Hello,

We make clamping equipment for welding fixtures and sell it through automation dealers. We need a pneumatic power clamp whose swinging arm holds car body sheets during spot welding, about 1,500 a year. Dealers want to stock one version, so they must be able to set its opening anywhere from 5 to 135° with hand tools. We ship it at 120°.

At 5 bar (6 at most) it must clamp with 120 N m at the arm's pivot. Once closed it must withstand 380 N m and stay closed if the air fails, yet a fitter must then be able to free it by hand. It carries up to 1.5 kg of tooling, up to 200 mm from the pivot, and swings each way in about a second. Nobody will grease it. Weld spatter and strong magnetic fields are normal.

Clamps stand side by side. Allow 60 mm of thickness over everything and, without the arm, 270 mm of length and 120 mm of width. Mass with arm: 2.5 kg at most.

It must fit existing fixtures: four M6 holes on 25 x 35 mm on both broad and both narrow sides, with an 8 mm key groove on the broad ones and two 6 mm dowels on the narrow ones. Tooling bolts to a face 15 mm off the pivot's axis, with 7 mm holes at 70 and 90 mm from the pivot and 6 H7 holes at 80 and 100 mm. Air is G1/8, with both hoses at the tail. Open and closed are reported to a 24 V controller through one four-pin M12 plug.

It should cost us no more than 190 euros to make, and any tooling must pay for itself within two years. We mill, turn, grind, weld and bend sheet in house. Regular suppliers cast, forge, mould, extrude, stamp, cut gears, harden, plate and assemble electronics.

---

**Eight times more force than the air gives**

A direct drive fails first. In 60 mm of thickness the largest practical bore is about 50 mm, which gives 982 N at 5 bar. For 120 N m it needs a lever of 122 mm, more than the whole width allowed. A rack and pinion has the same problem. Neither stays closed without air.

A toggle solves both. The rod pushes a pin along a straight track, and a link from that pin turns a crank on the arm's shaft. The crank is 24 mm, so clamping puts 120 / 0.024 = 5.0 kN into the link and holding puts 380 / 0.024 = 15.8 kN. The link is 30 mm, equal to the shaft's offset from the rod, so when closed it stands square to both rod and crank. The rod then goes 0.5 mm past dead centre, and a load on the arm only presses the toggle further shut. A shorter crank would raise the link force. A longer one needs more stroke, which lengthens both the toggle's room and the cylinder.

With friction I estimate 440 N to lock at 120 N m. A 32 mm bore gives only 402 N at 5 bar. A 40 mm bore gives 628 N, so I take 40.

**Where 15.8 kN goes**

The link presses its pin sideways. Two rollers on that pin take this force, so the rod sees only the piston's push and its fork ears can be 1.5 mm thick. Each roller carries 7.9 kN on a drawn-cup needle bearing rated at 13 kN static. Plain rollers would waste piston force in friction just where the toggle locks.

On bare aluminium each roller would press with about 1,200 MPa, and 7075 starts to yield beneath the surface at about 900. A plate of O1 tool steel at 60 HRC therefore backs the last part of the track. It sees about 1,670 MPa, which hardened steel bears.

The link turns on two bushes, 12 mm in bore with 5.6 mm of bearing length: 15,800 / (12 x 5.6) = 235 MPa at rest and 74 MPa at every stroke. That calls for a woven PTFE liner, good for 300 and 150 MPa. The shaft's two 22 x 8 mm bushes see about 50 MPa, so the common bronze and PTFE lining does there. All of it is greased once, at assembly.

**A thin head between two legs**

An arm on one end of the shaft would put all 380 N m through one 16 mm square, at about 446 MPa of shear. With a leg on each side, a square carries half: 190,000 / (0.208 x 16³) = 223 MPa, which 42CrMo4 at 34 HRC takes easily.

The two legs must straddle the head within 60 mm. The head is therefore 32.4 to 33.2 mm thick and the legs are 9 mm each, 54 mm overall. The price is a housing wall of only 1.2 mm over the roller track at the nose.

The arm cannot be slid over both shaft ends, so V-notches in its feet sit on the squares and two screwed caps close them. Dealers can change an arm without opening the clamp. With the force at 200 mm, the arm's tongue is worst at the 7 mm hole 90 mm out: 1,900 N x 110 mm on a net section of 9 x 20 mm gives 348 MPa. The steel is tempered to 32 HRC and yields at about 800 MPa.

**One clamp, any opening**

The piston travels 68.5 mm for 135° and 11.6 mm for 5°. A stop screw through the end cap would stick out by the 57 mm between them and make the clamp about 300 mm long. Instead the rod's length changes. It is a hollow 20 mm sleeve with a brass nut in its mouth, and the piston sits on an M12 spindle in that nut. A 5 mm key through the cap's plugged centre hole turns it. A longer rod meets the cap sooner and opens less, and the closed position does not move. A polyurethane pellet brakes the thread.

At 135° the linkage is 0.9 mm short of its outer dead centre. A rubber bumper could let it reach that point, so the piston stops hard on the cap. An air cushion slows the last 3.5 mm: a 14 mm hub enters a seal, and the trapped air leaves by a 0.5 mm hole.

**Hoses at the tail**

Both ports lie in the end cap, each alone on its face so that any fitting can be turned. Opening air returns through a 3 mm passage in the cylinder wall, so there is no outside pipe for spatter to burn.

**Sensing beside a welding gun**

Magnetic switches on the cylinder would suffer from the welding fields. They would also read the piston, whose closed position shifts with every opening setting. Two inductive switches look at a steel flag on the rod across 1 mm instead. They sit in a plastic cassette with a small board, status lights and the M12 plug, and it is replaced as a whole. No cable crosses a moving joint.

**Freeing it without air**

When the toggle closes, the link's eye pushes a plunger 8 mm out of the nose. A mallet blow drives it back, moves the rod 8 mm and leans the link about 14°. The arm can then be swung by hand.

**Making 1,500 a year**

The two housing halves are milled from 7075 and anodised. Die casting would need two dies, and the bearing seats, track and threads would still be machined. I do not expect that to pay back over 3,000 clamps, and the casting alloy is weaker where the wall is 1.2 mm. Steel halves would turn 0.6 kg into about 1.7 kg and break the mass limit.

The cylinder is sawn from an extruded profile and bored. The fork arm and the cranked shaft are investment castings, machined at their fits; milled from solid, the arm alone would start as a 1.8 kg block. The cassette's two mouldings have thin walls, posts and ribs that would be slow to mill, so I expect their moulds to pay. Pins, rollers, piston and spindle are turned. Bearings, bushes, seals, switches, plugs and screws are bought.

**Assembly and service**

The mechanism is pinned together on the bench and laid in the lower half, and the upper half closes over it with four M5 screws. With the toggle locked, an M6 stop screw is run in against the crank to take out the play. Cylinder, piston and cap follow on four M5 x 100 screws, then the arm and the cassette. Four screws open the air side for new seals.

**Check against the brief**

- 120 N m at 5 bar: to be tested; estimated 440 N of 628 N.
- 380 N m without air: to be tested. The bearings, the shaft's squares and the arm hold by the figures above, and the link's waist sees 15,800 / (12 x 6) = 219 MPa. The pins, the thin head and the arm's cap screws need a proof load.
- Tooling: met at 120°, to be tested at 135°. The worst place is the end of opening at 135°, where 471 N at 8.8 mm of lever gives 4.1 N m against 3.2 N m for tooling and arm, so only about 100 N is left for friction. What seals, pins and bushes take there has to be worked out before release; if it is more, the bore must grow or the rod get thinner. At 120° it is 8.0 N m. The one-second swing is to be tested.
- Opening of 5 to 135° with hand tools: met, as the spindle's 68.5 mm of adjustment covers the 57 mm needed. The cassette must come out to move the open switch, so a clamp bolted down by its rear face must first come off its fixture.
- Release by hand: to be tested.
- Size: met, 244 mm long with the plunger out, 107 mm wide, 54 mm thick.
- Mass: met at 2.2 kg (housing 0.6, cylinder group 0.5, rod and piston 0.3, shaft and linkage 0.25, arm 0.5, cassette 0.05).
- Fixture, tooling, air and plug interfaces: met. All four sides have M6 holes on 25 x 35 mm, the broad ones an 8 mm groove, the narrow ones two 6 mm dowel holes. The arm's face is 15 mm off the axis, with 7 mm holes at 70 and 90 mm and 6 H7 at 80 and 100 mm. Ports are G1/8, the plug a four-pin M12.
- No greasing, spatter: to be tested. The shaft has no seal beyond its close bushes, and the toggle's room breathes past the cassette.
- Magnetic fields: not met. The switches in the model that follows carry no rating for welding fields. Before release both must give way to inductive ones that do; whether any fit the present 10 x 8 x 7 mm places has to be worked out, and they may cost more and need a larger cassette.
- Cost and tooling payback: not costed, so neither the 190 euros nor the two years are shown. Machining times and suppliers' prices for parts, dies and moulds must be added up first.

Three limits remain, and the first is still open. A clamp shimmed as tight as 5 bar can close may need most of the 471 N available to open. Shimmed at 6 bar it may need about 490 N, and stick when the supply falls to 5, so the instructions must limit shimming to what 5 bar can close. It is not meant to open against 380 N m. And the closed signal reports the rod's place, not the clamping force.

design.py (build123d, millimetres) builds the pieces and their assembly, and ends with product, the parts list, where each made piece names the folder of its shop programs. Its other words: bodies: what moves as one, the first standing still; joins: how the copies of a body hold; joints: a tree, each at 0 in the pose drawn; after: joints that move first; holds_by: the pair that keeps a setting, or hand, or load; flexible: thin and springy; stops: copies that meet at the end of a range; loops: pins that close a linkage; followers: pushed along until they touch; cables: drawn only; order: each copy with the way it comes from, and how far; show: about six seconds of the product at work; stands: false if it is held, hung or bolted down; mounted: what a wall, door or bench holds; pushed: stays until it is moved on; in_place: wound, tied or threaded where it sits; yearly: how many are made in a year; spec: the ratings, loads, sizes and flows of such a product; drives: what moves each axis; tools: tool points with their payload. Part 1 of 2:

FILE: design.py
"""Pneumatic toggle power clamp, size 40, with fork arm and sensor cassette.

x runs along the rod from the head to the end cap, with 0 at the arm's shaft.
y runs from the front to the rear, with 0 on the rod.
z runs along the shaft; sizes in z count from the housing's parting plane.
"""
from collections import namedtuple
from math import acos, atan2, copysign, cos, degrees, dist, pi, radians, sin, sqrt, tan

from build123d import *


Thread = namedtuple("Thread", "d pitch core depth drilled")

# Linkage
MID = 27                    # parting plane above the floor, half the shaft's length
SHAFT_Y = -30
CRANK, LINK = 24, 30        # centre distances
OVER_CENTRE = 0.5           # the rod's travel past dead centre
OPENING = 75
SET_OPENING = 120
MOST_OPENING = 135
PLAY = 0.03                 # of ground shafts and pins in their bearings
PRESS = 0.02                # off the bores that grip a ground pin or a drawn cup
LEAD_IN = 0.3


def crank_pin_at(opening):
    return -CRANK * cos(radians(opening)), SHAFT_Y + CRANK * sin(radians(opening))


def roller_pin_x(opening):
    x, y = crank_pin_at(opening)
    return x + sqrt(LINK**2 - y**2)


CLOSED_X = -CRANK - OVER_CENTRE

# Cylinder
BORE = 40
CYLINDER_X = 97                                                     # the joint with the housing
CAP_X, END_X = 177.5, 191
CYLINDER_W, CORNER = 54, 2
BODY_T = 48
FLUTE_Y, FLUTE_W, FLUTE_DEPTH = 5.5, 3.5, 0.6
TIE_PLACES = [(y, z) for y in (-21, 21) for z in (-17.5, 17.5)]
TIE_THREAD = Thread(5, 0.8, 4.2, 14, 15.5)
M5_CLEAR, M5_COUNTERBORE = 5.5, 9
PASSAGE, PASSAGE_D = (-23.4, 11.2), 3                               # air to the rod side
PASSAGE_SEAT_D, PASSAGE_SEAT_DEPTH = 5.5, 0.72                      # for an O-ring 3 x 1
FEED_X, FEED_W, FEED_D, FEED = CYLINDER_X + 1.8, 2, 16, (-16.5, 6.7)  # a crescent slot from the bore into the passage
SPIGOT_D, SPIGOT_H = 39.9, 1
RING_GROOVE_D, RING_GLAND = 43.6, 1.15                              # for an O-ring 40 x 1.5
MOUTH_D, MOUTH_TAPER_L = 41.2, 1.8                                  # the cap's seat, then 18 degrees of lead-in for the piston seal

# Housing, outside
NOSE_X, PAD_X0, PAD_X1, LIP_X = -44.5, 24.5, 64, 104
HEAD_FRONT, HEAD_REAR, PAD_Y, BLOCK_FRONT, BLOCK_REAR = -48, 33, 30, -33, 35
NOSE_FRONT_R, NOSE_REAR_R, CHIN_R = 18, 29, 17
NECK_FRONT, NECK_R = -29.5, 3.2                                     # the corner keeps the cutter's radius
LIP_Y, LIP_TIP = -CYLINDER_W / 2 - 0.3, 0.8                         # the lip clears the extruded side of the cylinder
HOUSING_OUTLINE = [
    (NOSE_X, HEAD_FRONT, NOSE_FRONT_R), (PAD_X0, HEAD_FRONT, CHIN_R), (PAD_X0, -PAD_Y),
    (PAD_X1, -PAD_Y), (PAD_X1, BLOCK_FRONT), (CYLINDER_X, BLOCK_FRONT), (CYLINDER_X, NECK_FRONT, NECK_R),
    (LIP_X, LIP_Y - LIP_TIP), (LIP_X, LIP_Y), (CYLINDER_X, LIP_Y),
    (CYLINDER_X, BLOCK_REAR), (PAD_X1, BLOCK_REAR), (PAD_X1, PAD_Y),
    (PAD_X0, PAD_Y), (PAD_X0, HEAD_REAR), (NOSE_X, HEAD_REAR, NOSE_REAR_R)]
HEAD_STEPS = [(PAD_X0, 16.6), (1, 16.4), (-23, 16.2)]               # each step's x and its face's z
STEP_R, NOSE_CHAMFER = 1, 1
KEY_X, KEY_W, KEY_DEPTH = 49.5, 8, 2.5
MOUNT_ALONG, MOUNT_ACROSS = 25, 35                                  # size 40 clamp mounting pattern, M6
SIDE_HOLES = [(KEY_X + a * MOUNT_ALONG / 2, b * MOUNT_ACROSS / 2) for a in (-1, 1) for b in (-1, 1)]
SIDE_THREAD = Thread(6, 1, 5, 10, 12)
PAD_MID = (PAD_X0 + PAD_X1) / 2
PAD_HOLES_X = [PAD_MID - MOUNT_ALONG / 2, PAD_MID + MOUNT_ALONG / 2]    # front and rear pads
PAD_THREAD = Thread(6, 1, 5, 8, 9.6)
DOWEL_D, DOWEL_L, DOWEL_PILOT = 6, 20, 5.6                          # ISO 2338 dowels in 6 H7
DOWEL_SEATS = {1: (DOWEL_D, 10.6), -1: (5.98, DOWEL_L / 2)}         # diameter and depth: a push fit above, a press fit below
PAD_DOWEL_DEPTH = 8
DOWELS = [(-28.5, 21), (83, -27.5)]
DOWEL_SLOT_L, DOWEL_SLOT_W = 6.4, 6.02                              # the upper half's second seat, so that any two halves go together
TOP_SCREWS = [(72.5, -24)]
UNDER_SCREWS = [(-37.5, -15), (-12, 24), (86, 29)]
SCREW_SEAT = 10.5
SCREW_THREAD = Thread(5, 0.8, 4.2, 10.8, 12.2)
SPOT_FACE_D, SPOT_FACE_DEPTH = 14, 0.5

# Housing, inside
ROOM_Z, ROOM_X1, ROOM_REAR = 8, 83, 22
ROLLER_D, ROLLER_W, ROLLER_PLAY = 22, 10.1, 0.1
TRACK_X0, TRACK_Z = CLOSED_X - (ROLLER_D - ROLLER_PLAY) / 2, 15     # its end is the rod's closed stop
SLOT_X0, SLOT_X1, SLOT_Z = -5, 81, 6
ROOM_OUTLINE = [
    (-36, -41.3, 11), (6, -43.8, 13), (22.5, -24, 4), (64, -24, 5.5), (64, -16, 2), (ROOM_X1, -16, 5.5),
    (ROOM_X1, ROOM_REAR, 5.5), (SLOT_X0 - 1, ROOM_REAR, 5.5), (SLOT_X0 - 1, 8, 1), (-33, 8, 5.5),
    (-33, -15, 6), (-36, -24, 6)]
TRACK_OUTLINE = [(TRACK_X0, -ROLLER_D / 2, ROLLER_D / 2), (ROOM_X1, -ROLLER_D / 2, 5.5),
                 (ROOM_X1, ROLLER_D / 2, 5.5), (TRACK_X0, ROLLER_D / 2, ROLLER_D / 2)]
RELIEF_Z = 20
RELIEF_OUTLINE = [(55, -12.5, 5.5), (ROOM_X1, -12.5, 5.5), (ROOM_X1, 12.5, 5.5), (55, 12.5, 5.5)]
PLATE_X, PLATE_FACE_L, PLATE_L, PLATE_T, PLATE_STEP, PLATE_W = -22, 18, 24, 6, 1.5, 2 * TRACK_Z - 0.2
PLATE_CORNER_R, PLATE_ROOT_R = 2.1, 0.5
BUSH_D, BUSH_OD, BUSH_L = 22, 25, 8
BUSH_TIGHT = 0.05                                                   # a wrapped bush's oversize in its H7 seat
STOP_Z, STOP_L, STOP_THREAD = -4.9, 6, Thread(6, 1, 5, 8.5, 10)     # the closed crank's lower ear bears on this screw

# Release plunger
PLUNGER_D, PLUNGER_TRAVEL, PLUNGER_WALL_X = 6, 8.5, -37.5
PLUNGER_POCKET = [(PLUNGER_WALL_X, -9.7, 3.5), (CLOSED_X, -9.7, 3.5), (CLOSED_X, 9.7, 3.5), (PLUNGER_WALL_X, 9.7, 3.5)]
PLUNGER_HEAD_D, PLUNGER_HEAD_T, PLUNGER_FLANGE_D, PLUNGER_FLANGE_T = 10, 2, 8, 2.5     # the flange passes between the rollers

# Shaft, link and clevis
SQUARE, SQUARE_Z, SQUARE_CHAMFER, SQUARE_CORNERS, SQUARE_R = 16, 16.9, 0.7, 21.4, 2.2
JOURNAL_LEAD_IN = (BUSH_D - PLAY - SQUARE_CORNERS) / 2
CENTRE_D, CENTRE_DEPTH = 3.5, 5
PIN_D = 12
CRANK_W, HUB_R, EAR_R = 15.8, 12, 11
FORK_GAP, FORK_ROOT = 6.3, 11
LINK_T, LINK_EYE_R, LINK_WAIST, LINK_BUSH_OD = 6, 10, 12, 14
CUP_OD, CUP_W = 16, 10                                              # drawn cup needle bearing HN1210
CLEVIS_R, CLEVIS_W, CLEVIS_L = 9, 9.3, 34                           # its ears carry only the piston's force
ROLLER_Z = CLEVIS_W / 2 + 0.1
ROLLER_PIN_L, CRANK_PIN_L = 29.2, CRANK_W - 0.2
ROD_D, ROD_END = 20, 121                                            # from the roller pin
ROD_GROUND_D, ROD_CHROME = 19.93, 0.015                             # 20 f7 once chromed, also where the nut swells its mouth
ROD_BORE, ROD_BORE_DEPTH = 12.5, 83                                 # clears the spindle
NUT_D, NUT_L, NUT_TIGHT = 16, 14, 0.05
ROD_THREAD = Thread(12, 1.75, 10.2, NUT_L, NUT_L)
FLAG_X, FLAG_D, FLAG_H, FLAG_SHANK_D, FLAG_SHANK_L = 31, 6, 6, 4, 6

# Cover, piston and spindle
COVER_D, COVER_T, BOSS_D, COVER_L = 45, 4, 30, 17
COVER_SEAT_D, COVER_SINK = 45.1, 0.1                                # the cylinder seats on the housing alone; O-ring and air press the cover home
COVER_X = CYLINDER_X - COVER_SINK
GUIDE_OD, GUIDE_L = 22, 10
WIPER_OD, WIPER_W, WIPER_Z, WIPER_GROOVE_W = 25, 4.6, -15.5, 5
PISTON_D, PISTON_L, PISTON_NOSE_D = 39.4, 9.5, 38.4
PISTON_HUB_D, PISTON_HUB_L, HUB_TAPER = 14, 5, (0.5, 1)             # the hub is the cushion's spear; its lead-in, radial and axial
BAND_ID, BAND_W, BAND_Z, BAND_GROOVE_W = 37, 2.5, 1.2, 2.6
SEAL_ID, SEAL_W, SEAL_Z, SEAL_GROOVE_W = 32, 3.25, 4.8, 3.5
STUB = Thread(10, 1, 9, 14.2, PISTON_L + PISTON_HUB_L)
STUB_RELIEF_D, STUB_RELIEF_L = 8.6, 2
COLLAR_D, COLLAR_T, SPINDLE_L = 15, 2, 84
SPINDLE_RELIEF_D, SPINDLE_RELIEF_L = 9.6, 4
KEY_AF, KEY_SOCKET, KEY_PILOT = 5, 4.5, 5.5                         # ISO 2936 key
PELLET_D, PELLET_L, PELLET_Z = 4, 2.5, -8                           # in the nut's wall

# End cap
CAP_W, CAP_STEP_X, CAP_STEP = 56, 186, 0.3
TIE_SEAT_X = END_X - 5.4
CAP_SPIGOT_D, CAP_RING_D, CAP_GROOVE_D = MOUTH_D - 0.1, 41, 44.8    # for an O-ring 41 x 1.5
PORT_X = (CAP_X + END_X) / 2
OPENING_PORT_Z = 7.5                                                # on the rear face; the closing port is in the middle of the front face
PORT_FACE_D, PORT_FACE_DEPTH = 15, 0.4                              # a flat seat for each port's seal, below the step
G18 = Thread(9.73, 0.907, 8.8, 7.5, 9)                              # G1/8 to ISO 228
CROSS_Z, CROSS_D, CROSS_DEPTH = 9.8, 4, 52
INLET_X, INLET_D, INLET_DEPTH = 182.3, 3, 22                        # from the closing port to the floor of the hub's recess
STOP_FACE_X, STOP_FACE_ID, DISH_DEPTH = CAP_X - SPIGOT_H, 32, 0.3   # the piston's open stop
HUB_RECESS_D, CUSHION_MOUTH_D = 15, 17
CUSHION_X, CUSHION_OD, CUSHION_W, CUSHION_GROOVE_W = 179.8, 20, 3, 2  # the cushion seal and its seat
BLEED, BLEED_D, BLEED_PILOT_D, BLEED_PILOT = (-12.5, 0), 0.5, 2, 2.7  # the cushion's throttle
PLUG_D, PLUG_HEAD, PLUG_L, PLUG_SEAT_D = 13, 3, 6, 14

# Arm: its x runs from the shaft to the tip, its y from the shaft toward the bar
ARM_L, ARM_OFFSET, ARM_TOP = 105, 15, 35
SHOULDER_X, SHOULDER_R, TONGUE_W = 73.5, 3, 16
TONGUE_X, TONGUE_R = 76, 5
FORK_R, FORK_HALF, FORK_FILLET = 67.5, 18, 3                        # the cast room between the legs, in which the head swings
LEG_HALF, LEG_T, FOOT_TOP, SPLIT = 19.5, 10, 14, 0.5                # the feet are milled inside, 0.1 clear of the shaft's shoulders
NOTCH, NOTCH_R = SQUARE / sqrt(2), 2
ARM_BACK = [(2, ARM_TOP, 3), (-LEG_HALF, 13.5, 5)]
THROAT_R = 8
ARM_SCREW_X, LEG_Z = 14.5, MID - LEG_T / 2
ARM_THREAD = Thread(6, 1, 5, 9, 11)
ARM_SCREW_HOLES, ARM_DOWEL_HOLES, ARM_HOLE_D = [70, 90], [80, 100], 7    # size 40 arm pattern
ARM_CAP_EAR, ARM_CAP_H, ARM_CAP_BOSS, ARM_CAP_ROOT_R, M6_CLEAR = 8.5, 15.5, 8, 1.5, 6.4

# Sensor cassette
FLANGE_X1, FLANGE_Y, FLANGE_W = 98, 38, 44
RAIL_TOP, RAIL_T, RAIL_PLAY = PAD_Y - 0.2, 2.3, 0.15
RAIL_HOOK = 2                                                       # the strip's tip slides into a notch, which sets the sensors' gap
HOOK_Y, HOOK_W = RAIL_TOP - RAIL_T / 2, 2.5                         # the notch
RISER = [(PAD_X1 + 0.2, RAIL_TOP), (PAD_X1 + 0.7, FLANGE_Y)]
WEB_Z, WEB_T, WEB_Y, WEB_DRAFT = -3, 2.2, 15.5, 0.6
SWITCH_L, SWITCH_H, SWITCH_T, SWITCH_Y = 10, 8, 7, 20
WEB_SLOT_W = 3.2
SWITCH_POINT = 1                                                    # a switch answers when the flag's edge is so far from its middle
TICK_STEP, TICK_DEPTH = 15, 0.5                                     # degrees of opening between the marks for the open switch
LEDGE_Y, LEDGE_W = SWITCH_Y + SWITCH_H / 2 + RAIL_PLAY, 0.7         # keeps the switches from turning
GUARD_X, GUARD_T, GUARD_H, GUARD_L = 65.9, 1.8, 9, 20
WINDOW = (74.7, 1.9, 8, 5)                                          # x, z, length, width of the lead way
CASSETTE_SCREWS, M4_CLEAR = [(93, 15), (93, -4)], 4.5
CASSETTE_THREAD = Thread(4, 0.7, 3.3, 8.1, 9.3)
HOOD_X, HOOD_Z, HOOD_L, HOOD_W, HOOD_H, HOOD_WALL, DRAFT = 77, 8.5, 20, 27, 18.5, 1.5, 1
LED_PITCH, LIGHT_D = 4, 2
RIB_CHORD, RIB_H, RIB_T = 15, 2.5, 1
LEAD_D, LEAD_H, LEAD_NOTCH = 0.7, 5, (6, 7)
BOARD_L, BOARD_W, BOARD_T, BOARD_H, BOARD_R = 16, 23, 1, 13, 1.5
BOARD_HOLES, BOARD_HOLE_D = [(5, -0.5), (-5, -0.5)], 2.4
SOCKETS = {"J1": (0, -7.4), "J2": (-4.6, 7), "J3": (4.6, 7)}        # under the board
SOCKET_W, SOCKET_H, PARTS_H = 6.4, 4.3, 1.8                         # the room that a plugged socket and the parts on top take
POST_D, POST_HOLE_D, POST_HOLE_DEPTH = 4.6, 1.75, 6.5
CUBE_X0, CUBE_X1, CUBE_H, CUBE_W, BARREL_X1, BARREL_H = 70, 89, 21, 16, 108, 12.5
CUBE_R, SWIVEL, SWIVEL_D, PANEL_RIM = 7, (84, 5.5), 6, 1.5          # the elbow's rounded back, swivel screw and sunk panel
CUBE_Z = HOOD_Z - HOOD_W / 2 - 0.1 - CUBE_W / 2
CUBE_SCREWS_X, M3_CLEAR, M3_SINK = [75, 85], 3.4, 6.9


def rounded(corners):
    """A closed outline from corners (x, y) or (x, y, fillet): nodes (x, y, r), each reached by a line (r = 0) or an arc (r > 0 turns left)."""
    nodes = []
    for k, corner in enumerate(corners):
        here, r = Vector(corner[:2]), corner[2] if len(corner) > 2 else 0
        back, on = ((Vector(corners[i % len(corners)][:2]) - here).normalized() for i in (k - 1, k + 1))
        reach = r / tan(acos(back.dot(on)) / 2) if r else 0
        for point, radius in ((here + back * reach, 0), (here + on * reach, copysign(r, on.cross(back).Z))):
            if not nodes or dist(nodes[-1][:2], (point.X, point.Y)) > 1e-6:
                nodes.append((point.X, point.Y, radius))
    return nodes


def outline(corners, plane=Plane.XY):
    """The face inside such an outline."""
    nodes = rounded(corners)
    with BuildLine(mode=Mode.PRIVATE) as rim:
        for a, (x, y, r) in zip(nodes[-1:] + nodes, nodes):
            RadiusArc(a[:2], (x, y), -r) if r else Line(a[:2], (x, y))
    return plane * Face(Wire(rim.edges()))


def oblong(x0, y0, x1, y1, r=0):
    return [(x0, y0, r), (x1, y0, r), (x1, y1, r), (x0, y1, r)]


def turned(profile):
    """Adds the body of a profile (radius, z) about z."""
    revolve(outline(profile, Plane.XZ), Axis.Z)


def bore(places, way, d, depth, point=False, lead_in=0):
    """Cuts holes from their mouths along way, with a flat floor or a 118 degree drill point."""
    r = d / 2
    mouth = [(r + lead_in, 0), (r, lead_in)] if lead_in else [(r, 0)]
    half = [(0, 0), *mouth, (r, depth), (0, depth + (r / tan(radians(59)) if point else 0))]
    for place in places:
        revolve(Plane(place, z_dir=way) * outline(half, Plane.XZ), Axis(place, way), mode=Mode.SUBTRACT)


def tap(places, way, thread, point=True, lead_in=0):
    bore(places, way, thread.core, thread.drilled, point)
    bore(places, way, thread.d, thread.depth, lead_in=lead_in)


def hex_socket(top, across_flats, depth):
    r = across_flats / sqrt(3)
    corners = [(r * cos(k * pi / 3), r * sin(k * pi / 3)) for k in range(6)]
    extrude(outline(corners, Plane.XY.offset(top)), depth, dir=(0, 0, -1), mode=Mode.SUBTRACT)


def plate_pocket():
    """The T-shaped seat of the support plate, open toward the roller track."""
    face, back = ROLLER_D / 2, ROLLER_D / 2 + PLATE_T
    right = [(PLATE_FACE_L / 2 + 0.05, face - 5, PLATE_CORNER_R), (PLATE_FACE_L / 2 + 0.05, face + PLATE_STEP - 0.05, 2 * PLATE_ROOT_R),
             (PLATE_L / 2 + PLATE_CORNER_R, face + PLATE_STEP - 0.05, PLATE_CORNER_R), (PLATE_L / 2 + PLATE_CORNER_R, back, PLATE_CORNER_R)]
    return [(PLATE_X + x, y, r) for x, y, r in right] + [(PLATE_X - x, y, r) for x, y, r in reversed(right)]


def dowel_slot():
    """The slot round the second dowel; it points at the first."""
    first, second = (Vector(place) for place in DOWELS)
    along = (second - first).normalized()
    across, x, r = along.rotate(Axis.Z, 90), DOWEL_SLOT_L / 2, DOWEL_SLOT_W / 2
    return [(*tuple(second + along * a + across * b)[:2], r) for a, b in ((x, -r), (x, r), (-x, r), (-x, -r))]


def chamfer_line(flare=8):
    """The nose's outline, leaving the head at a slight angle so that its chamfer runs out."""
    rise, span = tan(radians(flare)), -NOSE_X
    front = HEAD_FRONT + NOSE_FRONT_R * (1 - tan(radians(45 - flare / 2)))
    rear = HEAD_REAR - NOSE_REAR_R * (1 - tan(radians(45 - flare / 2)))
    return [(0, rear + span * rise), (NOSE_X, rear, NOSE_REAR_R), (NOSE_X, front, NOSE_FRONT_R), (0, front - span * rise)]


def housing_half(side):
    """One shell of the head: side 1 lies above the parting plane, side -1 below."""
    out, into, face = (0, 0, side), (0, 0, -side), side * BODY_T / 2
    through, tapped = (TOP_SCREWS, UNDER_SCREWS) if side > 0 else (UNDER_SCREWS, TOP_SCREWS)
    rim = Plane.XY.offset(side * (HEAD_STEPS[-1][1] - NOSE_CHAMFER))
    with BuildPart() as nose_edge:
        extrude(outline(oblong(NOSE_X - 1, HEAD_FRONT - 1, -4, HEAD_REAR + 1), rim), 2, dir=out)
        keep = outline(chamfer_line()[::side], rim)
        extrude(keep, 3, dir=out, taper=45, mode=Mode.SUBTRACT)
    with BuildPart() as half:
        extrude(outline(HOUSING_OUTLINE), BODY_T / 2, dir=out)
        # The head is thinned to pass between the arm's legs.
        for x, z in HEAD_STEPS:
            extrude(outline(oblong(2 * NOSE_X, side * z, x, side * BODY_T, STEP_R), Plane.XZ), 2 * PAD_Y, both=True, mode=Mode.SUBTRACT)
        add(nose_edge.part, mode=Mode.SUBTRACT)
        # Side mounting face
        key = oblong(KEY_X - KEY_W / 2, -BLOCK_REAR, KEY_X + KEY_W / 2, BLOCK_REAR)
        extrude(outline(key, Plane.XY.offset(face)), KEY_DEPTH, dir=into, mode=Mode.SUBTRACT)
        tap([(x, y, face) for x, y in SIDE_HOLES], into, SIDE_THREAD, lead_in=LEAD_IN)
        # Front and rear mounting pads
        for way in (-1, 1):
            z = side * MOUNT_ACROSS / 2
            tap([(x, -way * PAD_Y, z) for x in PAD_HOLES_X], (0, way, 0), PAD_THREAD, lead_in=LEAD_IN)
            bore([(PAD_MID, -way * PAD_Y, z)], (0, way, 0), DOWEL_PILOT, PAD_DOWEL_DEPTH + 1, point=True)
            bore([(PAD_MID, -way * PAD_Y, z)], (0, way, 0), DOWEL_D, PAD_DOWEL_DEPTH, lead_in=LEAD_IN)
        # Room for the toggle, roller track, plate seat and cassette slot
        slot = oblong(SLOT_X0, WEB_Y - 1, SLOT_X1, BLOCK_REAR + 1)
        end, r = SLOT_X0 - RAIL_HOOK - HOOK_W / 2, HOOK_W / 2
        hook = [(0, HOOK_Y + r), (end, HOOK_Y + r, r), (end, HOOK_Y - r, r), (0, HOOK_Y - r)]
        for corners, depth in ((ROOM_OUTLINE, ROOM_Z), (PLUNGER_POCKET, ROOM_Z), (TRACK_OUTLINE, TRACK_Z),
                               (RELIEF_OUTLINE, RELIEF_Z), (plate_pocket(), TRACK_Z), (slot, SLOT_Z), (hook, SLOT_Z)):
            extrude(outline(corners), depth, dir=out, mode=Mode.SUBTRACT)
        bore([(0, SHAFT_Y, side * ROOM_Z)], out, BUSH_OD, BODY_T, lead_in=LEAD_IN)
        # Seats of the rod-end cover and the plunger
        bore([(CYLINDER_X, 0, 0)], (-1, 0, 0), COVER_SEAT_D, COVER_T + COVER_SINK)
        bore([(CYLINDER_X, 0, 0)], (-1, 0, 0), BOSS_D + 0.4, COVER_L + 4)
        bore([(NOSE_X, 0, 0)], (1, 0, 0), PLUNGER_D, PLUNGER_WALL_X - NOSE_X + 1)
        bore([(NOSE_X, 0, 0)], (1, 0, 0), PLUNGER_HEAD_D + 0.5, PLUNGER_HEAD_T)
        # Screws and dowels
        tap([(CYLINDER_X, y, z) for y, z in TIE_PLACES if z * side > 0], (-1, 0, 0), TIE_THREAD)
        tap([(x, BLOCK_REAR, z) for x, z in CASSETTE_SCREWS if z * side > 0], (0, -1, 0), CASSETTE_THREAD)
        tap([(x, y, 0) for x, y in tapped], out, SCREW_THREAD)
        bore([(x, y, 0) for x, y in through], out, M5_CLEAR, BODY_T)
        bore([(x, y, side * SCREW_SEAT) for x, y in through], out, M5_COUNTERBORE, BODY_T)
        bore([(x, y, 0) for x, y in DOWELS], out, DOWEL_PILOT, BODY_T)
        bore([(x, y, 0) for x, y in DOWELS], out, *DOWEL_SEATS[side], lead_in=LEAD_IN)
        if side > 0:
            extrude(outline(dowel_slot()), DOWEL_SEATS[side][1], dir=out, mode=Mode.SUBTRACT)
            bore([(x, y, face) for x, y in through], into, SPOT_FACE_D, SPOT_FACE_DEPTH)
        else:
            tap([(-CRANK, HEAD_FRONT, STOP_Z)], (0, 1, 0), STOP_THREAD)
    return half.part


def make_upper_housing():
    return housing_half(1)


def make_lower_housing():
    return housing_half(-1)


def barrel_section(width, inset=0, fluted=False):
    """Corners (y, z) of the flat cylinder and its cap."""
    y, z = width / 2 - inset, BODY_T / 2 - inset
    flute = [(FLUTE_Y + FLUTE_W / 2, z), (FLUTE_Y, z - FLUTE_DEPTH), (FLUTE_Y - FLUTE_W / 2, z)] if fluted else []
    top = [(y, z - CORNER), (y - CORNER, z), *flute, (CORNER - y, z), (-y, z - CORNER)]
    return top + [(a, -b) for a, b in reversed(top)]


def make_cylinder():
    length = CAP_X - CYLINDER_X
    with BuildPart() as cylinder:
        extrude(outline(barrel_section(CYLINDER_W, fluted=True), Plane.YZ.offset(CYLINDER_X)), length, dir=(1, 0, 0))
        bore([(CYLINDER_X, y, z) for y, z in TIE_PLACES], (1, 0, 0), M5_CLEAR, length)
        bore([(CYLINDER_X, *PASSAGE)], (1, 0, 0), PASSAGE_D, length)
        bore([(CYLINDER_X, 0, 0)], (1, 0, 0), BORE, length, lead_in=LEAD_IN)
        taper_x = STOP_FACE_X - MOUTH_TAPER_L
        mouth = [(taper_x, 0), (CAP_X, 0), (CAP_X, MOUTH_D / 2), (STOP_FACE_X, MOUTH_D / 2), (taper_x, BORE / 2)]
        revolve(outline(mouth), Axis.X, mode=Mode.SUBTRACT)
        for x, way in ((CYLINDER_X, 1), (CAP_X, -1)):
            bore([(x, *PASSAGE)], (way, 0, 0), PASSAGE_SEAT_D, PASSAGE_SEAT_DEPTH)
        bore([(FEED_X, *FEED)], (1, 0, 0), FEED_D, FEED_W)
    return cylinder.part


def make_end_cap():
    front, rear, spare = (PORT_X, -CAP_W / 2, 0), (PORT_X, CAP_W / 2, OPENING_PORT_Z), (PORT_X, 0, BODY_T / 2)
    with BuildPart() as cap:
        extrude(outline(barrel_section(CAP_W), Plane.YZ.offset(CAP_X)), CAP_STEP_X - CAP_X, dir=(1, 0, 0))
        extrude(outline(barrel_section(CAP_W, CAP_STEP), Plane.YZ.offset(CAP_STEP_X)), END_X - CAP_STEP_X, dir=(1, 0, 0))
        # O-ring groove, and the spigot that centres the cap and stops the piston
        with BuildSketch(Plane.YZ.offset(CAP_X)):
            Circle(CAP_GROOVE_D / 2)
            Circle(CAP_SPIGOT_D / 2, mode=Mode.SUBTRACT)
        extrude(amount=RING_GLAND, mode=Mode.SUBTRACT)
        with BuildSketch(Plane.YZ.offset(CAP_X)):
            Circle(CAP_SPIGOT_D / 2)
        extrude(amount=-SPIGOT_H)
        chamfer(cap.edges().group_by(Axis.X)[0], LEAD_IN)
        bore([(END_X, y, z) for y, z in TIE_PLACES], (-1, 0, 0), M5_CLEAR, END_X - CAP_X)
        bore([(END_X, y, z) for y, z in TIE_PLACES], (-1, 0, 0), M5_COUNTERBORE, END_X - TIE_SEAT_X)
        # Air cushion: the piston's hub enters the seal, and the air round it can leave only by the bleed hole
        for d, floor in ((STOP_FACE_ID, STOP_FACE_X + DISH_DEPTH), (CUSHION_MOUTH_D, CUSHION_X), (HUB_RECESS_D, INLET_X)):
            bore([(STOP_FACE_X, 0, 0)], (1, 0, 0), d, floor - STOP_FACE_X)
        bore([(CUSHION_X, 0, 0)], (-1, 0, 0), CUSHION_OD, CUSHION_GROOVE_W)
        bore([(STOP_FACE_X, *BLEED)], (1, 0, 0), BLEED_PILOT_D, BLEED_PILOT, point=True)
        bore([(STOP_FACE_X, *BLEED)], (1, 0, 0), BLEED_D, INLET_X - STOP_FACE_X)
        # Ports, each alone on its face
        for port, way in ((front, (0, 1, 0)), (rear, (0, -1, 0)), (spare, (0, 0, -1))):
            bore([port], way, PORT_FACE_D, PORT_FACE_DEPTH)
            tap([port], way, G18, point=False)
        # Closing air: from the front port to behind the cushion seal
        bore([(INLET_X, -CAP_W / 2, 0)], (0, 1, 0), INLET_D, INLET_DEPTH)
        # Opening air: from the rear port or the spare one, across the cap to the cylinder's passage
        bore([(PORT_X, CAP_W / 2, CROSS_Z)], (0, -1, 0), CROSS_D, CROSS_DEPTH, point=True)
        bore([spare], (0, 0, -1), PASSAGE_D, BODY_T / 2 - CROSS_Z)
        bore([(CAP_X, *PASSAGE)], (1, 0, 0), PASSAGE_D, PORT_X - CAP_X + 1, point=True)
        # Way in for the key that sets the opening
        bore([(END_X, 0, 0)], (-1, 0, 0), G18.d, END_X - CAP_X)
        bore([(END_X, 0, 0)], (-1, 0, 0), PLUG_SEAT_D, PLUG_HEAD)
    return cap.part


def cover_profiles():
    """Outside and inside (radius, z) of the cover, from the cylinder's end; z = 0 on the rim's outer face."""
    spigot, rim, boss, c = SPIGOT_D / 2, COVER_D / 2 - 0.05, BOSS_D / 2, LEAD_IN
    outside = [(spigot - c, SPIGOT_H), (spigot, SPIGOT_H - c), (spigot, 0), (rim, 0), (rim, c - COVER_T), (rim - c, -COVER_T),
               (boss, -COVER_T), (boss, c - COVER_L), (boss - c, -COVER_L)]
    inside = [(GUIDE_OD / 2 + c, SPIGOT_H), (GUIDE_OD / 2, SPIGOT_H - c), (GUIDE_OD / 2, SPIGOT_H - GUIDE_L),
              (ROD_D / 2 + 0.25, SPIGOT_H - GUIDE_L), (ROD_D / 2 + 0.25, -COVER_L)]
    return outside, inside


def make_rod_cover():
    outside, inside = cover_profiles()
    with BuildPart() as cover:
        turned(outside + inside[::-1])
        for groove in (oblong(SPIGOT_D / 2, COVER_SINK - RING_GLAND, RING_GROOVE_D / 2, 0), oblong(ROD_D / 2, WIPER_Z, WIPER_OD / 2, WIPER_Z + WIPER_GROOVE_W)):
            revolve(outline(groove, Plane.XZ), Axis.Z, mode=Mode.SUBTRACT)
    return cover.part


PISTON_PROFILE = [(PISTON_NOSE_D / 2 - LEAD_IN, 0), (PISTON_NOSE_D / 2, LEAD_IN), (PISTON_NOSE_D / 2, BAND_Z + BAND_GROOVE_W),
                  (PISTON_D / 2, BAND_Z + BAND_GROOVE_W), (PISTON_D / 2, PISTON_L - LEAD_IN), (PISTON_D / 2 - LEAD_IN, PISTON_L),
                  (PISTON_HUB_D / 2, PISTON_L), (PISTON_HUB_D / 2, STUB.drilled - HUB_TAPER[1]), (PISTON_HUB_D / 2 - HUB_TAPER[0], STUB.drilled)]


def make_piston():
    with BuildPart() as piston:
        turned([(STUB.d / 2, 0), *PISTON_PROFILE, (STUB.d / 2, STUB.drilled)])
        for d, z, width in ((BAND_ID, BAND_Z, BAND_GROOVE_W), (SEAL_ID, SEAL_Z, SEAL_GROOVE_W)):
            revolve(outline(oblong(d / 2, z, BORE / 2, z + width), Plane.XZ), Axis.Z, mode=Mode.SUBTRACT)
    return piston.part


SPINDLE_LONG_END = [(ROD_THREAD.d / 2 - 1.2, -SPINDLE_L), (ROD_THREAD.d / 2, 1.2 - SPINDLE_L), (ROD_THREAD.d / 2, -COLLAR_T), (COLLAR_D / 2, -COLLAR_T)]
SPINDLE_STUB_END = [(STUB.d / 2 - 0.7, STUB.depth), (STUB.d / 2, STUB.depth - 0.7), (STUB.d / 2, 0), (COLLAR_D / 2, 0)]


def make_spindle():
    """Carries the piston, and sets the opening by how far it is screwed into the rod's nut."""
    with BuildPart() as spindle:
        turned([(0, -SPINDLE_L), *SPINDLE_LONG_END, *SPINDLE_STUB_END[::-1], (0, STUB.depth)])
        for relief in (oblong(SPINDLE_RELIEF_D / 2, -COLLAR_T - SPINDLE_RELIEF_L, COLLAR_D, -COLLAR_T), oblong(STUB_RELIEF_D / 2, 0, COLLAR_D, STUB_RELIEF_L)):
            revolve(outline(relief, Plane.XZ), Axis.Z, mode=Mode.SUBTRACT)
        bore([(0, 0, STUB.depth)], (0, 0, -1), KEY_AF + 0.1, KEY_PILOT, point=True)
        hex_socket(STUB.depth, KEY_AF, KEY_SOCKET)
    return spindle.part


CLEVIS_OUTLINE = [(CLEVIS_L, CLEVIS_R), (-CLEVIS_R, CLEVIS_R, CLEVIS_R), (-CLEVIS_R, -CLEVIS_R, CLEVIS_R), (CLEVIS_L, -CLEVIS_R)]
CLEVIS_SLOT_END = LINK_EYE_R + 1
ROD_TAPER = (0.6, 1.5)      # lead-in for the wiper: radial, axial


def make_clevis():
    """Fork and sleeve in one; the sleeve is the piston rod. The roller pin lies on z."""
    r = ROD_GROUND_D / 2
    with BuildPart() as clevis:
        extrude(outline(CLEVIS_OUTLINE), CLEVIS_W / 2, both=True)
        revolve(outline([(CLEVIS_L, 0), (ROD_END, 0), (ROD_END, r - ROD_TAPER[0]), (ROD_END - ROD_TAPER[1], r), (CLEVIS_L, r)]), Axis.X)
        slot = oblong(-ROD_D, -FORK_GAP / 2, CLEVIS_SLOT_END, FORK_GAP / 2)
        extrude(outline(slot, Plane.XZ), ROD_D, both=True, mode=Mode.SUBTRACT)
        for way in (-1, 1):
            bore([(0, 0, -way * CLEVIS_W / 2)], (0, 0, way), PIN_D - PRESS, CLEVIS_W / 2, lead_in=LEAD_IN)
        bore([(ROD_END, 0, 0)], (-1, 0, 0), ROD_BORE, ROD_BORE_DEPTH, point=True)
        bore([(ROD_END, 0, 0)], (-1, 0, 0), NUT_D, NUT_L, lead_in=LEAD_IN)
        bore([(FLAG_X, CLEVIS_R, 0)], (0, -1, 0), FLAG_SHANK_D - 0.2, FLAG_SHANK_L + 1.5, point=True)
        bore([(FLAG_X, CLEVIS_R, 0)], (0, -1, 0), FLAG_SHANK_D, FLAG_SHANK_L + 0.5, lead_in=LEAD_IN)
    return clevis.part


NUT_PROFILE = [(NUT_D / 2 - LEAD_IN, -NUT_L), ((NUT_D + NUT_TIGHT) / 2, 1 - NUT_L), ((NUT_D + NUT_TIGHT) / 2, 0)]


def make_rod_nut():
    """Carries the setting thread and its brake in the sleeve's mouth, z = 0."""
    with BuildPart() as nut:
        turned([(ROD_THREAD.d / 2, -NUT_L), *NUT_PROFILE, (ROD_THREAD.d / 2, 0)])
        bore([(0, 0, PELLET_Z)], (0, 1, 0), PELLET_D, NUT_D)
    return nut.part


FLAG_PROFILE = [(FLAG_SHANK_D / 2 - LEAD_IN, -FLAG_SHANK_L), (FLAG_SHANK_D / 2 + 0.015, 0.8 - FLAG_SHANK_L),     # knurled, and 0.03 tight
                (FLAG_SHANK_D / 2 + 0.015, 0), (FLAG_D / 2, 0), (FLAG_D / 2, FLAG_H)]


def make_flag():
    with BuildPart() as flag:
        turned([(0, -FLAG_SHANK_L), *FLAG_PROFILE, (0, FLAG_H)])
    return flag.part


def pin(d, length, lead_in=0.5):
    with BuildPart() as body:
        Cylinder(d / 2, length)
        chamfer(body.edges().filter_by(GeomType.CIRCLE), lead_in)
    return body.part


def ring(inner, outer, width, lead_in=0):
    with BuildPart() as body:
        turned(oblong(inner / 2, 0, outer / 2, width))
        if lead_in:
            chamfer(body.edges().filter_by(GeomType.CIRCLE), lead_in)
    return body.part


def make_roller_pin():
    return pin(PIN_D, ROLLER_PIN_L)


def make_crank_pin():
    return pin(PIN_D, CRANK_PIN_L)


def make_roller():
    return ring(CUP_OD - PRESS, ROLLER_D - ROLLER_PLAY, ROLLER_W, LEAD_IN)


def link_outline(blend=30):
    """Two eyes and a waist; the eyes' centres lie at x = 0 and x = LINK."""
    shoulder = LINK_EYE_R * tan(radians(blend / 2))
    neck = shoulder + (LINK_EYE_R - LINK_WAIST / 2) / tan(radians(blend))
    quarter = [(neck, LINK_WAIST / 2, 8), (shoulder, LINK_EYE_R, LINK_EYE_R), (-LINK_EYE_R, LINK_EYE_R, LINK_EYE_R)]
    eye = quarter + [(x, -y, r) for x, y, r in reversed(quarter)]
    return eye + [(LINK - x, -y, r) for x, y, r in eye]


def make_link():
    with BuildPart() as link:
        extrude(outline(link_outline()), LINK_T / 2, both=True)
        with Locations((0, 0), (LINK, 0)):
            Hole(LINK_BUSH_OD / 2)
        chamfer(link.edges().filter_by(GeomType.CIRCLE).group_by(SortBy.RADIUS)[0], LEAD_IN)
    return link.part


def crank_outline():
    """Hub and ear joined by their tangents; the crank points along y."""
    lean = acos((HUB_R - EAR_R) / CRANK) / 2
    hub, ear = HUB_R / tan(lean), EAR_R * tan(lean)
    return [(-hub, -HUB_R, HUB_R), (hub, -HUB_R, HUB_R), (ear, CRANK + EAR_R, EAR_R), (-ear, CRANK + EAR_R, EAR_R)]


def diamond(half, r=0):
    return [(half, 0), (0, half, r), (-half, 0), (0, -half, r)]


def make_drive_shaft():
    with BuildPart() as shaft:
        for way in (-1, 1):
            square = outline(diamond(NOTCH, SQUARE_R), Plane.XY.offset(way * SQUARE_Z))
            extrude(square, MID - SQUARE_Z, dir=(0, 0, way))
        ends = shaft.edges().group_by(Axis.Z)
        chamfer(ends[0] + ends[-1], SQUARE_CHAMFER)
        Cylinder(SQUARE_CORNERS / 2, 2 * MID, rotation=(0, 0, 45), mode=Mode.INTERSECT)
        add(pin(BUSH_D - PLAY, 2 * SQUARE_Z, JOURNAL_LEAD_IN))
        extrude(outline(crank_outline()), CRANK_W / 2, both=True)
        extrude(outline(oblong(FORK_ROOT, -FORK_GAP / 2, 2 * CRANK, FORK_GAP / 2), Plane.YZ), 2 * HUB_R, both=True, mode=Mode.SUBTRACT)
        for way in (-1, 1):
            bore([(0, CRANK, -way * CRANK_W / 2)], (0, 0, way), PIN_D - PRESS, CRANK_W / 2, lead_in=LEAD_IN)
            bore([(0, 0, -way * MID)], (0, 0, way), CENTRE_D, CENTRE_DEPTH, point=True)
    return shaft.part


def make_support_plate():
    """The rollers bear on its face, y = 0."""
    right = [(PLATE_FACE_L / 2, 0, 0), (PLATE_FACE_L / 2, PLATE_STEP, PLATE_ROOT_R), (PLATE_L / 2, PLATE_STEP, 0), (PLATE_L / 2, PLATE_T, 0)]
    with BuildPart() as plate:
        extrude(outline(right + [(-x, y, r) for x, y, r in reversed(right)]), PLATE_W / 2, both=True)
    return plate.part


PLUNGER_NECK_END = PLUNGER_WALL_X - NOSE_X + PLUNGER_TRAVEL
PLUNGER_L = PLUNGER_NECK_END + PLUNGER_FLANGE_T
PLUNGER_STEM_D = PLUNGER_D - 0.15


def make_plunger():
    """A spool: the link's eye pushes it out on closing, and a blow on its head drives the rod back until the arm is free."""
    head, stem, flange, c = PLUNGER_HEAD_D / 2, PLUNGER_STEM_D / 2, PLUNGER_FLANGE_D / 2, LEAD_IN
    with BuildPart() as plunger:
        turned([(0, 0), (head - c, 0), (head, c), (head, PLUNGER_HEAD_T), (stem, PLUNGER_HEAD_T), (stem, PLUNGER_NECK_END),
                (flange, PLUNGER_NECK_END), (flange, PLUNGER_L - c), (flange - c, PLUNGER_L), (0, PLUNGER_L)])
    return plunger.part


def arm_blank(stock=0):
    """The fork without notches and holes, with stock inside its feet."""
    side = [(-LEG_HALF, SPLIT), (LEG_HALF, SPLIT), (LEG_HALF, ARM_OFFSET, THROAT_R), (ARM_L, ARM_OFFSET), (ARM_L, ARM_TOP), *ARM_BACK]
    leg = [(ARM_L + 1, TONGUE_W / 2, 0), (TONGUE_X, TONGUE_W / 2, TONGUE_R), (SHOULDER_X, MID, SHOULDER_R), (-LEG_HALF - 1, MID, 0)]
    with BuildPart() as room:
        turned([(0, -FORK_HALF), (FORK_R, -FORK_HALF, FORK_FILLET), (FORK_R, FORK_HALF, FORK_FILLET), (0, FORK_HALF)])
        with Locations((0, 0, -LEG_Z), (0, 0, LEG_Z)):
            Box(2 * (LEG_HALF + THROAT_R), 2 * FOOT_TOP, LEG_T + 2 * stock, mode=Mode.SUBTRACT)
    with BuildPart() as blank:
        extrude(outline(side), MID + 1, both=True)
        extrude(outline(leg + [(x, -z, r) for x, z, r in reversed(leg)], Plane.XZ), 2 * ARM_TOP, both=True, mode=Mode.INTERSECT)
        add(room.part, mode=Mode.SUBTRACT)
    return blank.part


def make_arm():
    with BuildPart() as arm:
        add(arm_blank())
        extrude(outline(diamond(NOTCH, NOTCH_R)), MID, both=True, mode=Mode.SUBTRACT)
        tap([(a * ARM_SCREW_X, SPLIT, b * LEG_Z) for a in (-1, 1) for b in (-1, 1)], (0, 1, 0), ARM_THREAD)
        bore([(x, ARM_OFFSET, 0) for x in ARM_SCREW_HOLES], (0, 1, 0), ARM_HOLE_D, ARM_TOP)
        bore([(x, ARM_OFFSET, 0) for x in ARM_DOWEL_HOLES], (0, 1, 0), DOWEL_D, ARM_TOP, lead_in=LEAD_IN)
    return arm.part


def make_arm_cap():
    right = [(ARM_CAP_BOSS, -ARM_CAP_H), (ARM_CAP_BOSS, -ARM_CAP_EAR, ARM_CAP_ROOT_R), (LEG_HALF, -ARM_CAP_EAR), (LEG_HALF, -SPLIT)]
    with BuildPart() as cap:
        extrude(outline(right + [(-x, *rest) for x, *rest in reversed(right)]), LEG_T / 2, both=True)
        extrude(outline(diamond(NOTCH, NOTCH_R)), LEG_T, both=True, mode=Mode.SUBTRACT)
        bore([(a * ARM_SCREW_X, -SPLIT, 0) for a in (-1, 1)], (0, -1, 0), M6_CLEAR, ARM_CAP_H)
    return cap.part


HOOD_PLANE = Plane((HOOD_X, FLANGE_Y, HOOD_Z), x_dir=(1, 0, 0), z_dir=(0, 1, 0))
CLOSED_SWITCH_X = -CRANK + FLAG_X - FLAG_D / 2 - SWITCH_POINT      # it answers as the toggle passes dead centre


def web_slot():
    """The switches' screws slide in it."""
    r = WEB_SLOT_W / 2
    first, last = SLOT_X0 + SWITCH_L / 2 + 0.5, SLOT_X1 - RAIL_HOOK - SWITCH_L / 2 - 0.5
    return oblong(first - r, SWITCH_Y - r, last + r, SWITCH_Y + r, r - 0.1)


def make_cassette_rail():
    """Flange, the strip that closes the rear slot, and the web that carries the switches."""
    x0, x1, riser_x1 = SLOT_X0 + RAIL_PLAY, SLOT_X1 - RAIL_HOOK - RAIL_PLAY, RISER[0][0] + RAIL_T
    tip, strip_y, ramp = x0 - RAIL_HOOK, RAIL_TOP - RAIL_T, 2 * LEAD_IN
    under = Plane((0, BLOCK_REAR, 0), x_dir=(1, 0, 0), z_dir=(0, -1, 0))
    with BuildPart() as rail:
        # Strip and riser
        strip = [(tip, strip_y + ramp), (tip + ramp, strip_y), (riser_x1, strip_y), (riser_x1 + 0.5, BLOCK_REAR), (tip, BLOCK_REAR)]
        extrude(outline(strip), SLOT_Z, both=True)
        extrude(outline(oblong(tip, RAIL_PLAY - SLOT_Z, x1, SLOT_Z - RAIL_PLAY), under), BLOCK_REAR - WEB_Y, taper=WEB_DRAFT, mode=Mode.INTERSECT)
        # Web
        extrude(outline(oblong(x0, WEB_Z - WEB_T / 2, x1, WEB_Z + WEB_T / 2), under), BLOCK_REAR - WEB_Y, taper=WEB_DRAFT)
        extrude(outline(oblong(x0 + 1, WEB_Z, x1 - 1, WEB_Z + WEB_T / 2 + LEDGE_W), under), BLOCK_REAR - LEDGE_Y, taper=WEB_DRAFT)
        extrude(outline(web_slot()), SLOT_Z, both=True, mode=Mode.SUBTRACT)
        for opening in range(TICK_STEP, MOST_OPENING + 1, TICK_STEP):
            x = roller_pin_x(opening) + FLAG_X
            tick = [(x - TICK_DEPTH, WEB_Y), (x + TICK_DEPTH, WEB_Y), (x, WEB_Y + TICK_DEPTH)]
            extrude(outline(tick), SLOT_Z, both=True, mode=Mode.SUBTRACT)
        # Flange
        extrude(outline(oblong(PAD_X1 - 2, -FLANGE_W / 2, FLANGE_X1, FLANGE_W / 2, 1), under), BLOCK_REAR - FLANGE_Y)
        extrude(outline([(tip - 1, RAIL_TOP), *RISER, (tip - 1, FLANGE_Y)]), FLANGE_W, both=True, mode=Mode.SUBTRACT)
        with BuildSketch(under):
            with Locations(*CASSETTE_SCREWS):
                Circle(M4_CLEAR / 2)
        extrude(amount=BLOCK_REAR - FLANGE_Y, mode=Mode.SUBTRACT)
        bore([(x, BLOCK_REAR, CUBE_Z) for x in CUBE_SCREWS_X], (0, 1, 0), M3_CLEAR, FLANGE_Y - BLOCK_REAR, lead_in=(M3_SINK - M3_CLEAR) / 2)
        # Spatter guard in front of the hood
        with BuildSketch(HOOD_PLANE):
            with Locations((GUARD_X - HOOD_X, (GUARD_L - HOOD_W) / 2 + 0.5)):
                Rectangle(GUARD_T, GUARD_L)
        extrude(amount=GUARD_H, taper=DRAFT)
        # Tongue that locates the hood, and the board's posts
        with BuildSketch(HOOD_PLANE):
            RectangleRounded(HOOD_L - 2 * HOOD_WALL - 0.2, HOOD_W - 2 * HOOD_WALL - 0.2, 0.9)
        extrude(amount=1)
        with BuildSketch(under):
            with Locations(WINDOW[:2]):
                RectangleRounded(*WINDOW[2:], 1.5)
        extrude(amount=-HOOD_H, mode=Mode.SUBTRACT)
        with BuildSketch(HOOD_PLANE):
            with Locations(*BOARD_HOLES):
                Circle(POST_D / 2)
        extrude(amount=BOARD_H, taper=WEB_DRAFT)
        with BuildSketch(HOOD_PLANE.offset(BOARD_H)):
            with Locations(*BOARD_HOLES):
                Circle(POST_HOLE_D / 2)
        extrude(amount=-POST_HOLE_DEPTH, mode=Mode.SUBTRACT)
    return rail.part


def hood_body(wall=0):
    """The hood's outside, or with wall the room in it."""
    with BuildPart() as body:
        with BuildSketch():
            RectangleRounded(HOOD_L - 2 * wall, HOOD_W - 2 * wall, 2.4 - wall)
        extrude(amount=HOOD_H - wall, taper=DRAFT)
        fillet(body.edges().group_by(Axis.Z)[-1], 0.4 if wall else 0.8)
    return body.part


def lead_notch():
    width, height = LEAD_NOTCH
    with BuildPart() as notch:
        with BuildSketch(Plane.XZ):
            Trapezoid(width, height, 85, align=(Align.CENTER, Align.MIN))
        extrude(amount=-HOOD_W)
    return notch.part


def make_cassette_hood():
    with BuildPart() as hood:
        add(hood_body())
        add(hood_body(HOOD_WALL), mode=Mode.SUBTRACT)
        add(lead_notch(), mode=Mode.SUBTRACT)
        # Arched ribs shield the three lights.
        for k in (-1.5, -0.5, 0.5, 1.5):
            with BuildSketch(Plane.XZ.offset(k * LED_PITCH)):
                with BuildLine():
                    arch = ThreePointArc((-RIB_CHORD / 2, HOOD_H), (0, HOOD_H + RIB_H), (RIB_CHORD / 2, HOOD_H))
                    Line(arch @ 1, arch @ 0)
                make_face()
            extrude(amount=RIB_T / 2, both=True)
        bore([(0, k * LED_PITCH, HOOD_H) for k in (-1, 0, 1)], (0, 0, -1), LIGHT_D, HOOD_WALL)
    return hood.part


def make_board():
    with BuildPart() as board:
        with BuildSketch():
            RectangleRounded(BOARD_L, BOARD_W, BOARD_R)
            with Locations(*BOARD_HOLES):
                Circle(BOARD_HOLE_D / 2, mode=Mode.SUBTRACT)
        extrude(amount=BOARD_T)
    return board.part


# Bought parts

def make_cap_screw(d, length):
    head, key = {4: (7, 3), 5: (8.5, 4), 6: (10, 5)}[d]
    with BuildPart() as screw:
        turned([(0, -length), (0.38 * d, -length), (d / 2, 0.12 * d - length), (d / 2, 0), (head / 2, 0), (head / 2, 0.9 * d), (head / 2 - 0.08 * d, d), (0, d)])
        hex_socket(d, key, 0.55 * d)
    return screw.part


def make_switch_screw():
    with BuildPart() as screw:
        turned([(0, -6), (1.15, -6), (1.5, -5.65), (1.5, 0), (2.85, 0), (2.85, 0.25), (2.6, 0.65), (1.2, 1.65), (0, 1.65)])
        hex_socket(1.65, 2, 1)
    return screw.part


def make_connector_screw():
    with BuildPart() as screw:
        turned([(0, -8), (1.2, -8), (1.5, -7.7), (1.5, -1.86), (3.36, 0), (0, 0)])
        hex_socket(0, 2, 1.3)
    return screw.part


def make_board_screw():
    with BuildPart() as screw:
        turned([(0, -6.5), (0.2, -6.5), (1.1, -4.75), (1.1, 0), (2.1, 0), (2.1, 1.05), (1.4, 1.83), (0, 1.83)])
        with Locations((0, 0, 1.83)):
            Box(2.2, 0.5, 2, mode=Mode.SUBTRACT)
            Box(0.5, 2.2, 2, mode=Mode.SUBTRACT)
    return screw.part


def make_stop_screw():
    with BuildPart() as screw:
        turned([(0, -STOP_L), (2, -STOP_L), (3, 1 - STOP_L), (3, -0.5), (2.5, 0), (0, 0)])
        hex_socket(0, 3, 2)
    return screw.part

def make_dowel():
    with BuildPart() as dowel:
        with Locations((0, 0, DOWEL_L / 2)):
            Cylinder(DOWEL_D / 2, DOWEL_L)
        chamfer(dowel.edges().filter_by(GeomType.CIRCLE), 0.6)
    return dowel.part


def make_plug():
    with BuildPart() as plug:
        turned([(0, -PLUG_L), (G18.d / 2 - 0.6, -PLUG_L), (G18.d / 2, 0.6 - PLUG_L), (G18.d / 2, 0), (PLUG_D / 2, 0),
                (PLUG_D / 2, PLUG_HEAD, 1.5), (4.6, PLUG_HEAD), (3.5, PLUG_HEAD - 0.8), (0, PLUG_HEAD - 0.8)])
        hex_socket(PLUG_HEAD, KEY_AF, 5.5)
    return plug.part


def make_o_ring(inner, cord):
    with BuildPart() as o_ring:
        Torus((inner + cord) / 2, cord / 2)
    return o_ring.part


def make_piston_seal():
    """Drawn free: its crown stands 0.45 into the cylinder's wall."""
    root, crown = SEAL_ID / 2, BORE / 2 + 0.45
    with BuildPart() as seal:
        turned([(root, 0), (root + 1, 0), (root + 2, 0.6), (crown, 0.6, 1), (crown, SEAL_W - 0.6, 1), (root + 2, SEAL_W - 0.6), (root + 1, SEAL_W), (root, SEAL_W)])
    return seal.part


def make_wiper_seal():
    """Drawn free: the wiping and the sealing lip stand 0.3 into the rod."""
    lip, heel, back = ROD_D / 2 - 0.3, ROD_D / 2 + 0.4, WIPER_OD / 2
    with BuildPart() as seal:
        turned([(lip, 0), (back, 0), (back, WIPER_W), (back - 0.8, WIPER_W), (back - 1.2, WIPER_W - 1.8), (heel + 0.2, WIPER_W),
                (lip, WIPER_W), (lip, WIPER_W - 0.6), (heel, WIPER_W / 2), (lip, 0.5)])
    return seal.part


def make_cushion_seal():
    """Drawn free, on its seat at z = 0. The lip grips the piston's hub, and lifts for the closing air."""
    lip, heel, neck, flange = PISTON_HUB_D / 2 - 0.3, HUB_RECESS_D / 2 + 0.2, CUSHION_MOUTH_D / 2 - 0.2, CUSHION_OD / 2
    with BuildPart() as seal:
        turned([(heel, 0), (heel - 0.2, -CUSHION_W / 2), (lip, 0.3 - CUSHION_W), (lip, -CUSHION_W), (lip + 0.7, -CUSHION_W),
                (neck, -CUSHION_GROOVE_W), (flange, -CUSHION_GROOVE_W), (flange, 0)])
    return seal.part


def make_guide_ring():
    with BuildPart() as band:
        add(ring(BAND_ID, BORE - 2 * PLAY, BAND_W))
        with Locations((BORE / 2, 0, 0)):
            Box(BORE / 2, 1.5, 3 * BAND_W, mode=Mode.SUBTRACT)
    return band.part


def make_potting():
    """Fills the hood, its notch and the lead way, round all that stands in them; it lies as the hood does."""
    with BuildPart() as resin:
        add(hood_body())
        with Locations((0, 0, BLOCK_REAR - FLANGE_Y)):
            with Locations((WINDOW[0] - HOOD_X, HOOD_Z - WINDOW[1])):
                Box(*WINDOW[2:], HOOD_H / 2, align=(Align.CENTER, Align.CENTER, Align.MIN))
        add(make_cassette_hood(), mode=Mode.SUBTRACT)
        add(HOOD_PLANE.location.inverse() * make_cassette_rail(), mode=Mode.SUBTRACT)
        with Locations((0, 0, BOARD_H)):
            add(make_board(), mode=Mode.SUBTRACT)
            with Locations(*SOCKETS.values()):
                Box(SOCKET_W, SOCKET_W, SOCKET_H, align=(Align.CENTER, Align.CENTER, Align.MAX), mode=Mode.SUBTRACT)
            Box(BOARD_L - 2, BOARD_W - 1, BOARD_T + PARTS_H, align=(Align.CENTER, Align.CENTER, Align.MIN), mode=Mode.SUBTRACT)
        with Locations(*[(x, y, BOARD_H + BOARD_T) for x, y in BOARD_HOLES]):
            add(make_board_screw(), mode=Mode.SUBTRACT)
        with Locations(*[(0, k * LED_PITCH, HOOD_H) for k in (-1, 0, 1)]):
            add(make_light_pipe(), mode=Mode.SUBTRACT)
    return resin.solids().sort_by(SortBy.VOLUME)[-1]


def make_light_pipe():
    with BuildPart() as pipe:
        turned([(0, -3.2), (LIGHT_D / 2 - 0.2, -3.2), (LIGHT_D / 2 - 0.05, -2.7), (LIGHT_D / 2 - 0.05, 0), (1.3, 0), (1.3, 0.8, 0.6), (0, 0.8)])
    return pipe.part


def make_switch():
    """Senses toward -y; its lead leaves toward +x."""
    with BuildPart() as switch:
        with BuildSketch():
            RectangleRounded(SWITCH_L, SWITCH_H, 0.8)
            Circle(1.5, mode=Mode.SUBTRACT)
        extrude(amount=SWITCH_T / 2, both=True)
    return switch.part


def make_connector():
    """Elbow plug M12 x 1, A-coded to IEC 61076-2-101; it stands on y = 0."""
    with BuildPart() as plug:
        extrude(outline([(CUBE_X0, 0), (CUBE_X1, 0), (CUBE_X1, CUBE_H, 1.5), (CUBE_X0, CUBE_H, CUBE_R)]), CUBE_W / 2, both=True)
        barrel = [(CUBE_X1, 0), (BARREL_X1, 0), (BARREL_X1, 5.4), (BARREL_X1 - 0.6, 6), (BARREL_X1 - 10, 6), (BARREL_X1 - 10.6, 5.4), (CUBE_X1, 5.4)]
        revolve(outline([(x, BARREL_H + r) for x, r in barrel]), Axis((0, BARREL_H, 0), (1, 0, 0)))
        with BuildSketch(Plane((BARREL_X1, BARREL_H, 0), x_dir=(0, 1, 0), z_dir=(1, 0, 0))):
            Circle(4.2)
            with PolarLocations(2.5, 4, 45):
                Circle(0.5, mode=Mode.SUBTRACT)
            with Locations((4.2, 0)):
                Circle(0.8, mode=Mode.SUBTRACT)
        extrude(amount=-8, mode=Mode.SUBTRACT)
        bore([(x, 0, 0) for x in CUBE_SCREWS_X], (0, 1, 0), 3, 6.5)
        with BuildSketch(Plane((*SWIVEL, -CUBE_W / 2))):
            Circle(SWIVEL_D / 2 + 0.3)
            Circle(SWIVEL_D / 2, mode=Mode.SUBTRACT)
            RegularPolygon(1.5, 6, major_radius=False)
        extrude(amount=2, mode=Mode.SUBTRACT)
        panel = oblong(CUBE_X0 + CUBE_R + PANEL_RIM, PANEL_RIM - CUBE_W / 2, CUBE_X1 - 2 * PANEL_RIM, CUBE_W / 2 - PANEL_RIM, 0.5)
        extrude(outline(panel, Plane.XZ.offset(-CUBE_H)), 0.3, dir=(0, -1, 0), mode=Mode.SUBTRACT)
    return plug.part


PIN_X = roller_pin_x(OPENING)
CRANK_PIN = crank_pin_at(OPENING)
UNSCREWED = roller_pin_x(MOST_OPENING) - roller_pin_x(SET_OPENING)
PISTON_X = PIN_X + ROD_END + UNSCREWED + COLLAR_T
TO_CLOSED, TO_OPEN, TO_WIDEST = PIN_X - CLOSED_X, PIN_X - roller_pin_x(SET_OPENING), PIN_X - roller_pin_x(MOST_OPENING)
OPEN_SWITCH_X = roller_pin_x(SET_OPENING) + FLAG_X
WEB_HALF = WEB_T / 2 - (BLOCK_REAR - SWITCH_Y - 2) * tan(radians(WEB_DRAFT))
SWITCH_Z = MID + WEB_Z + WEB_HALF + SWITCH_T / 2

if __name__ == "__main__":
    ALONG_X, ALONG_Y, AGAINST_Y, DOWN = (0, 90, 0), (-90, 0, 0), (90, 0, 0), (180, 0, 0)
    frame = Location((0, 0, MID))
    swung = Location((0, SHAFT_Y, MID), (0, 0, 90 - OPENING)) * Rot(0, 180, 0)
    on_flange = frame * HOOD_PLANE.location
    housing_screw, cylinder_screw = make_cap_screw(5, 20), make_cap_screw(5, 100)
    arm_screw, cassette_screw = make_cap_screw(6, 16), make_cap_screw(4, 10)
    arm_cap, roller, dowel, plug, switch = make_arm_cap(), make_roller(), make_dowel(), make_plug(), make_switch()
    bush, link_bush = ring(BUSH_D, BUSH_OD + BUSH_TIGHT, BUSH_L, LEAD_IN), ring(PIN_D + PLAY, LINK_BUSH_OD + BUSH_TIGHT, LINK_T, 0.2)
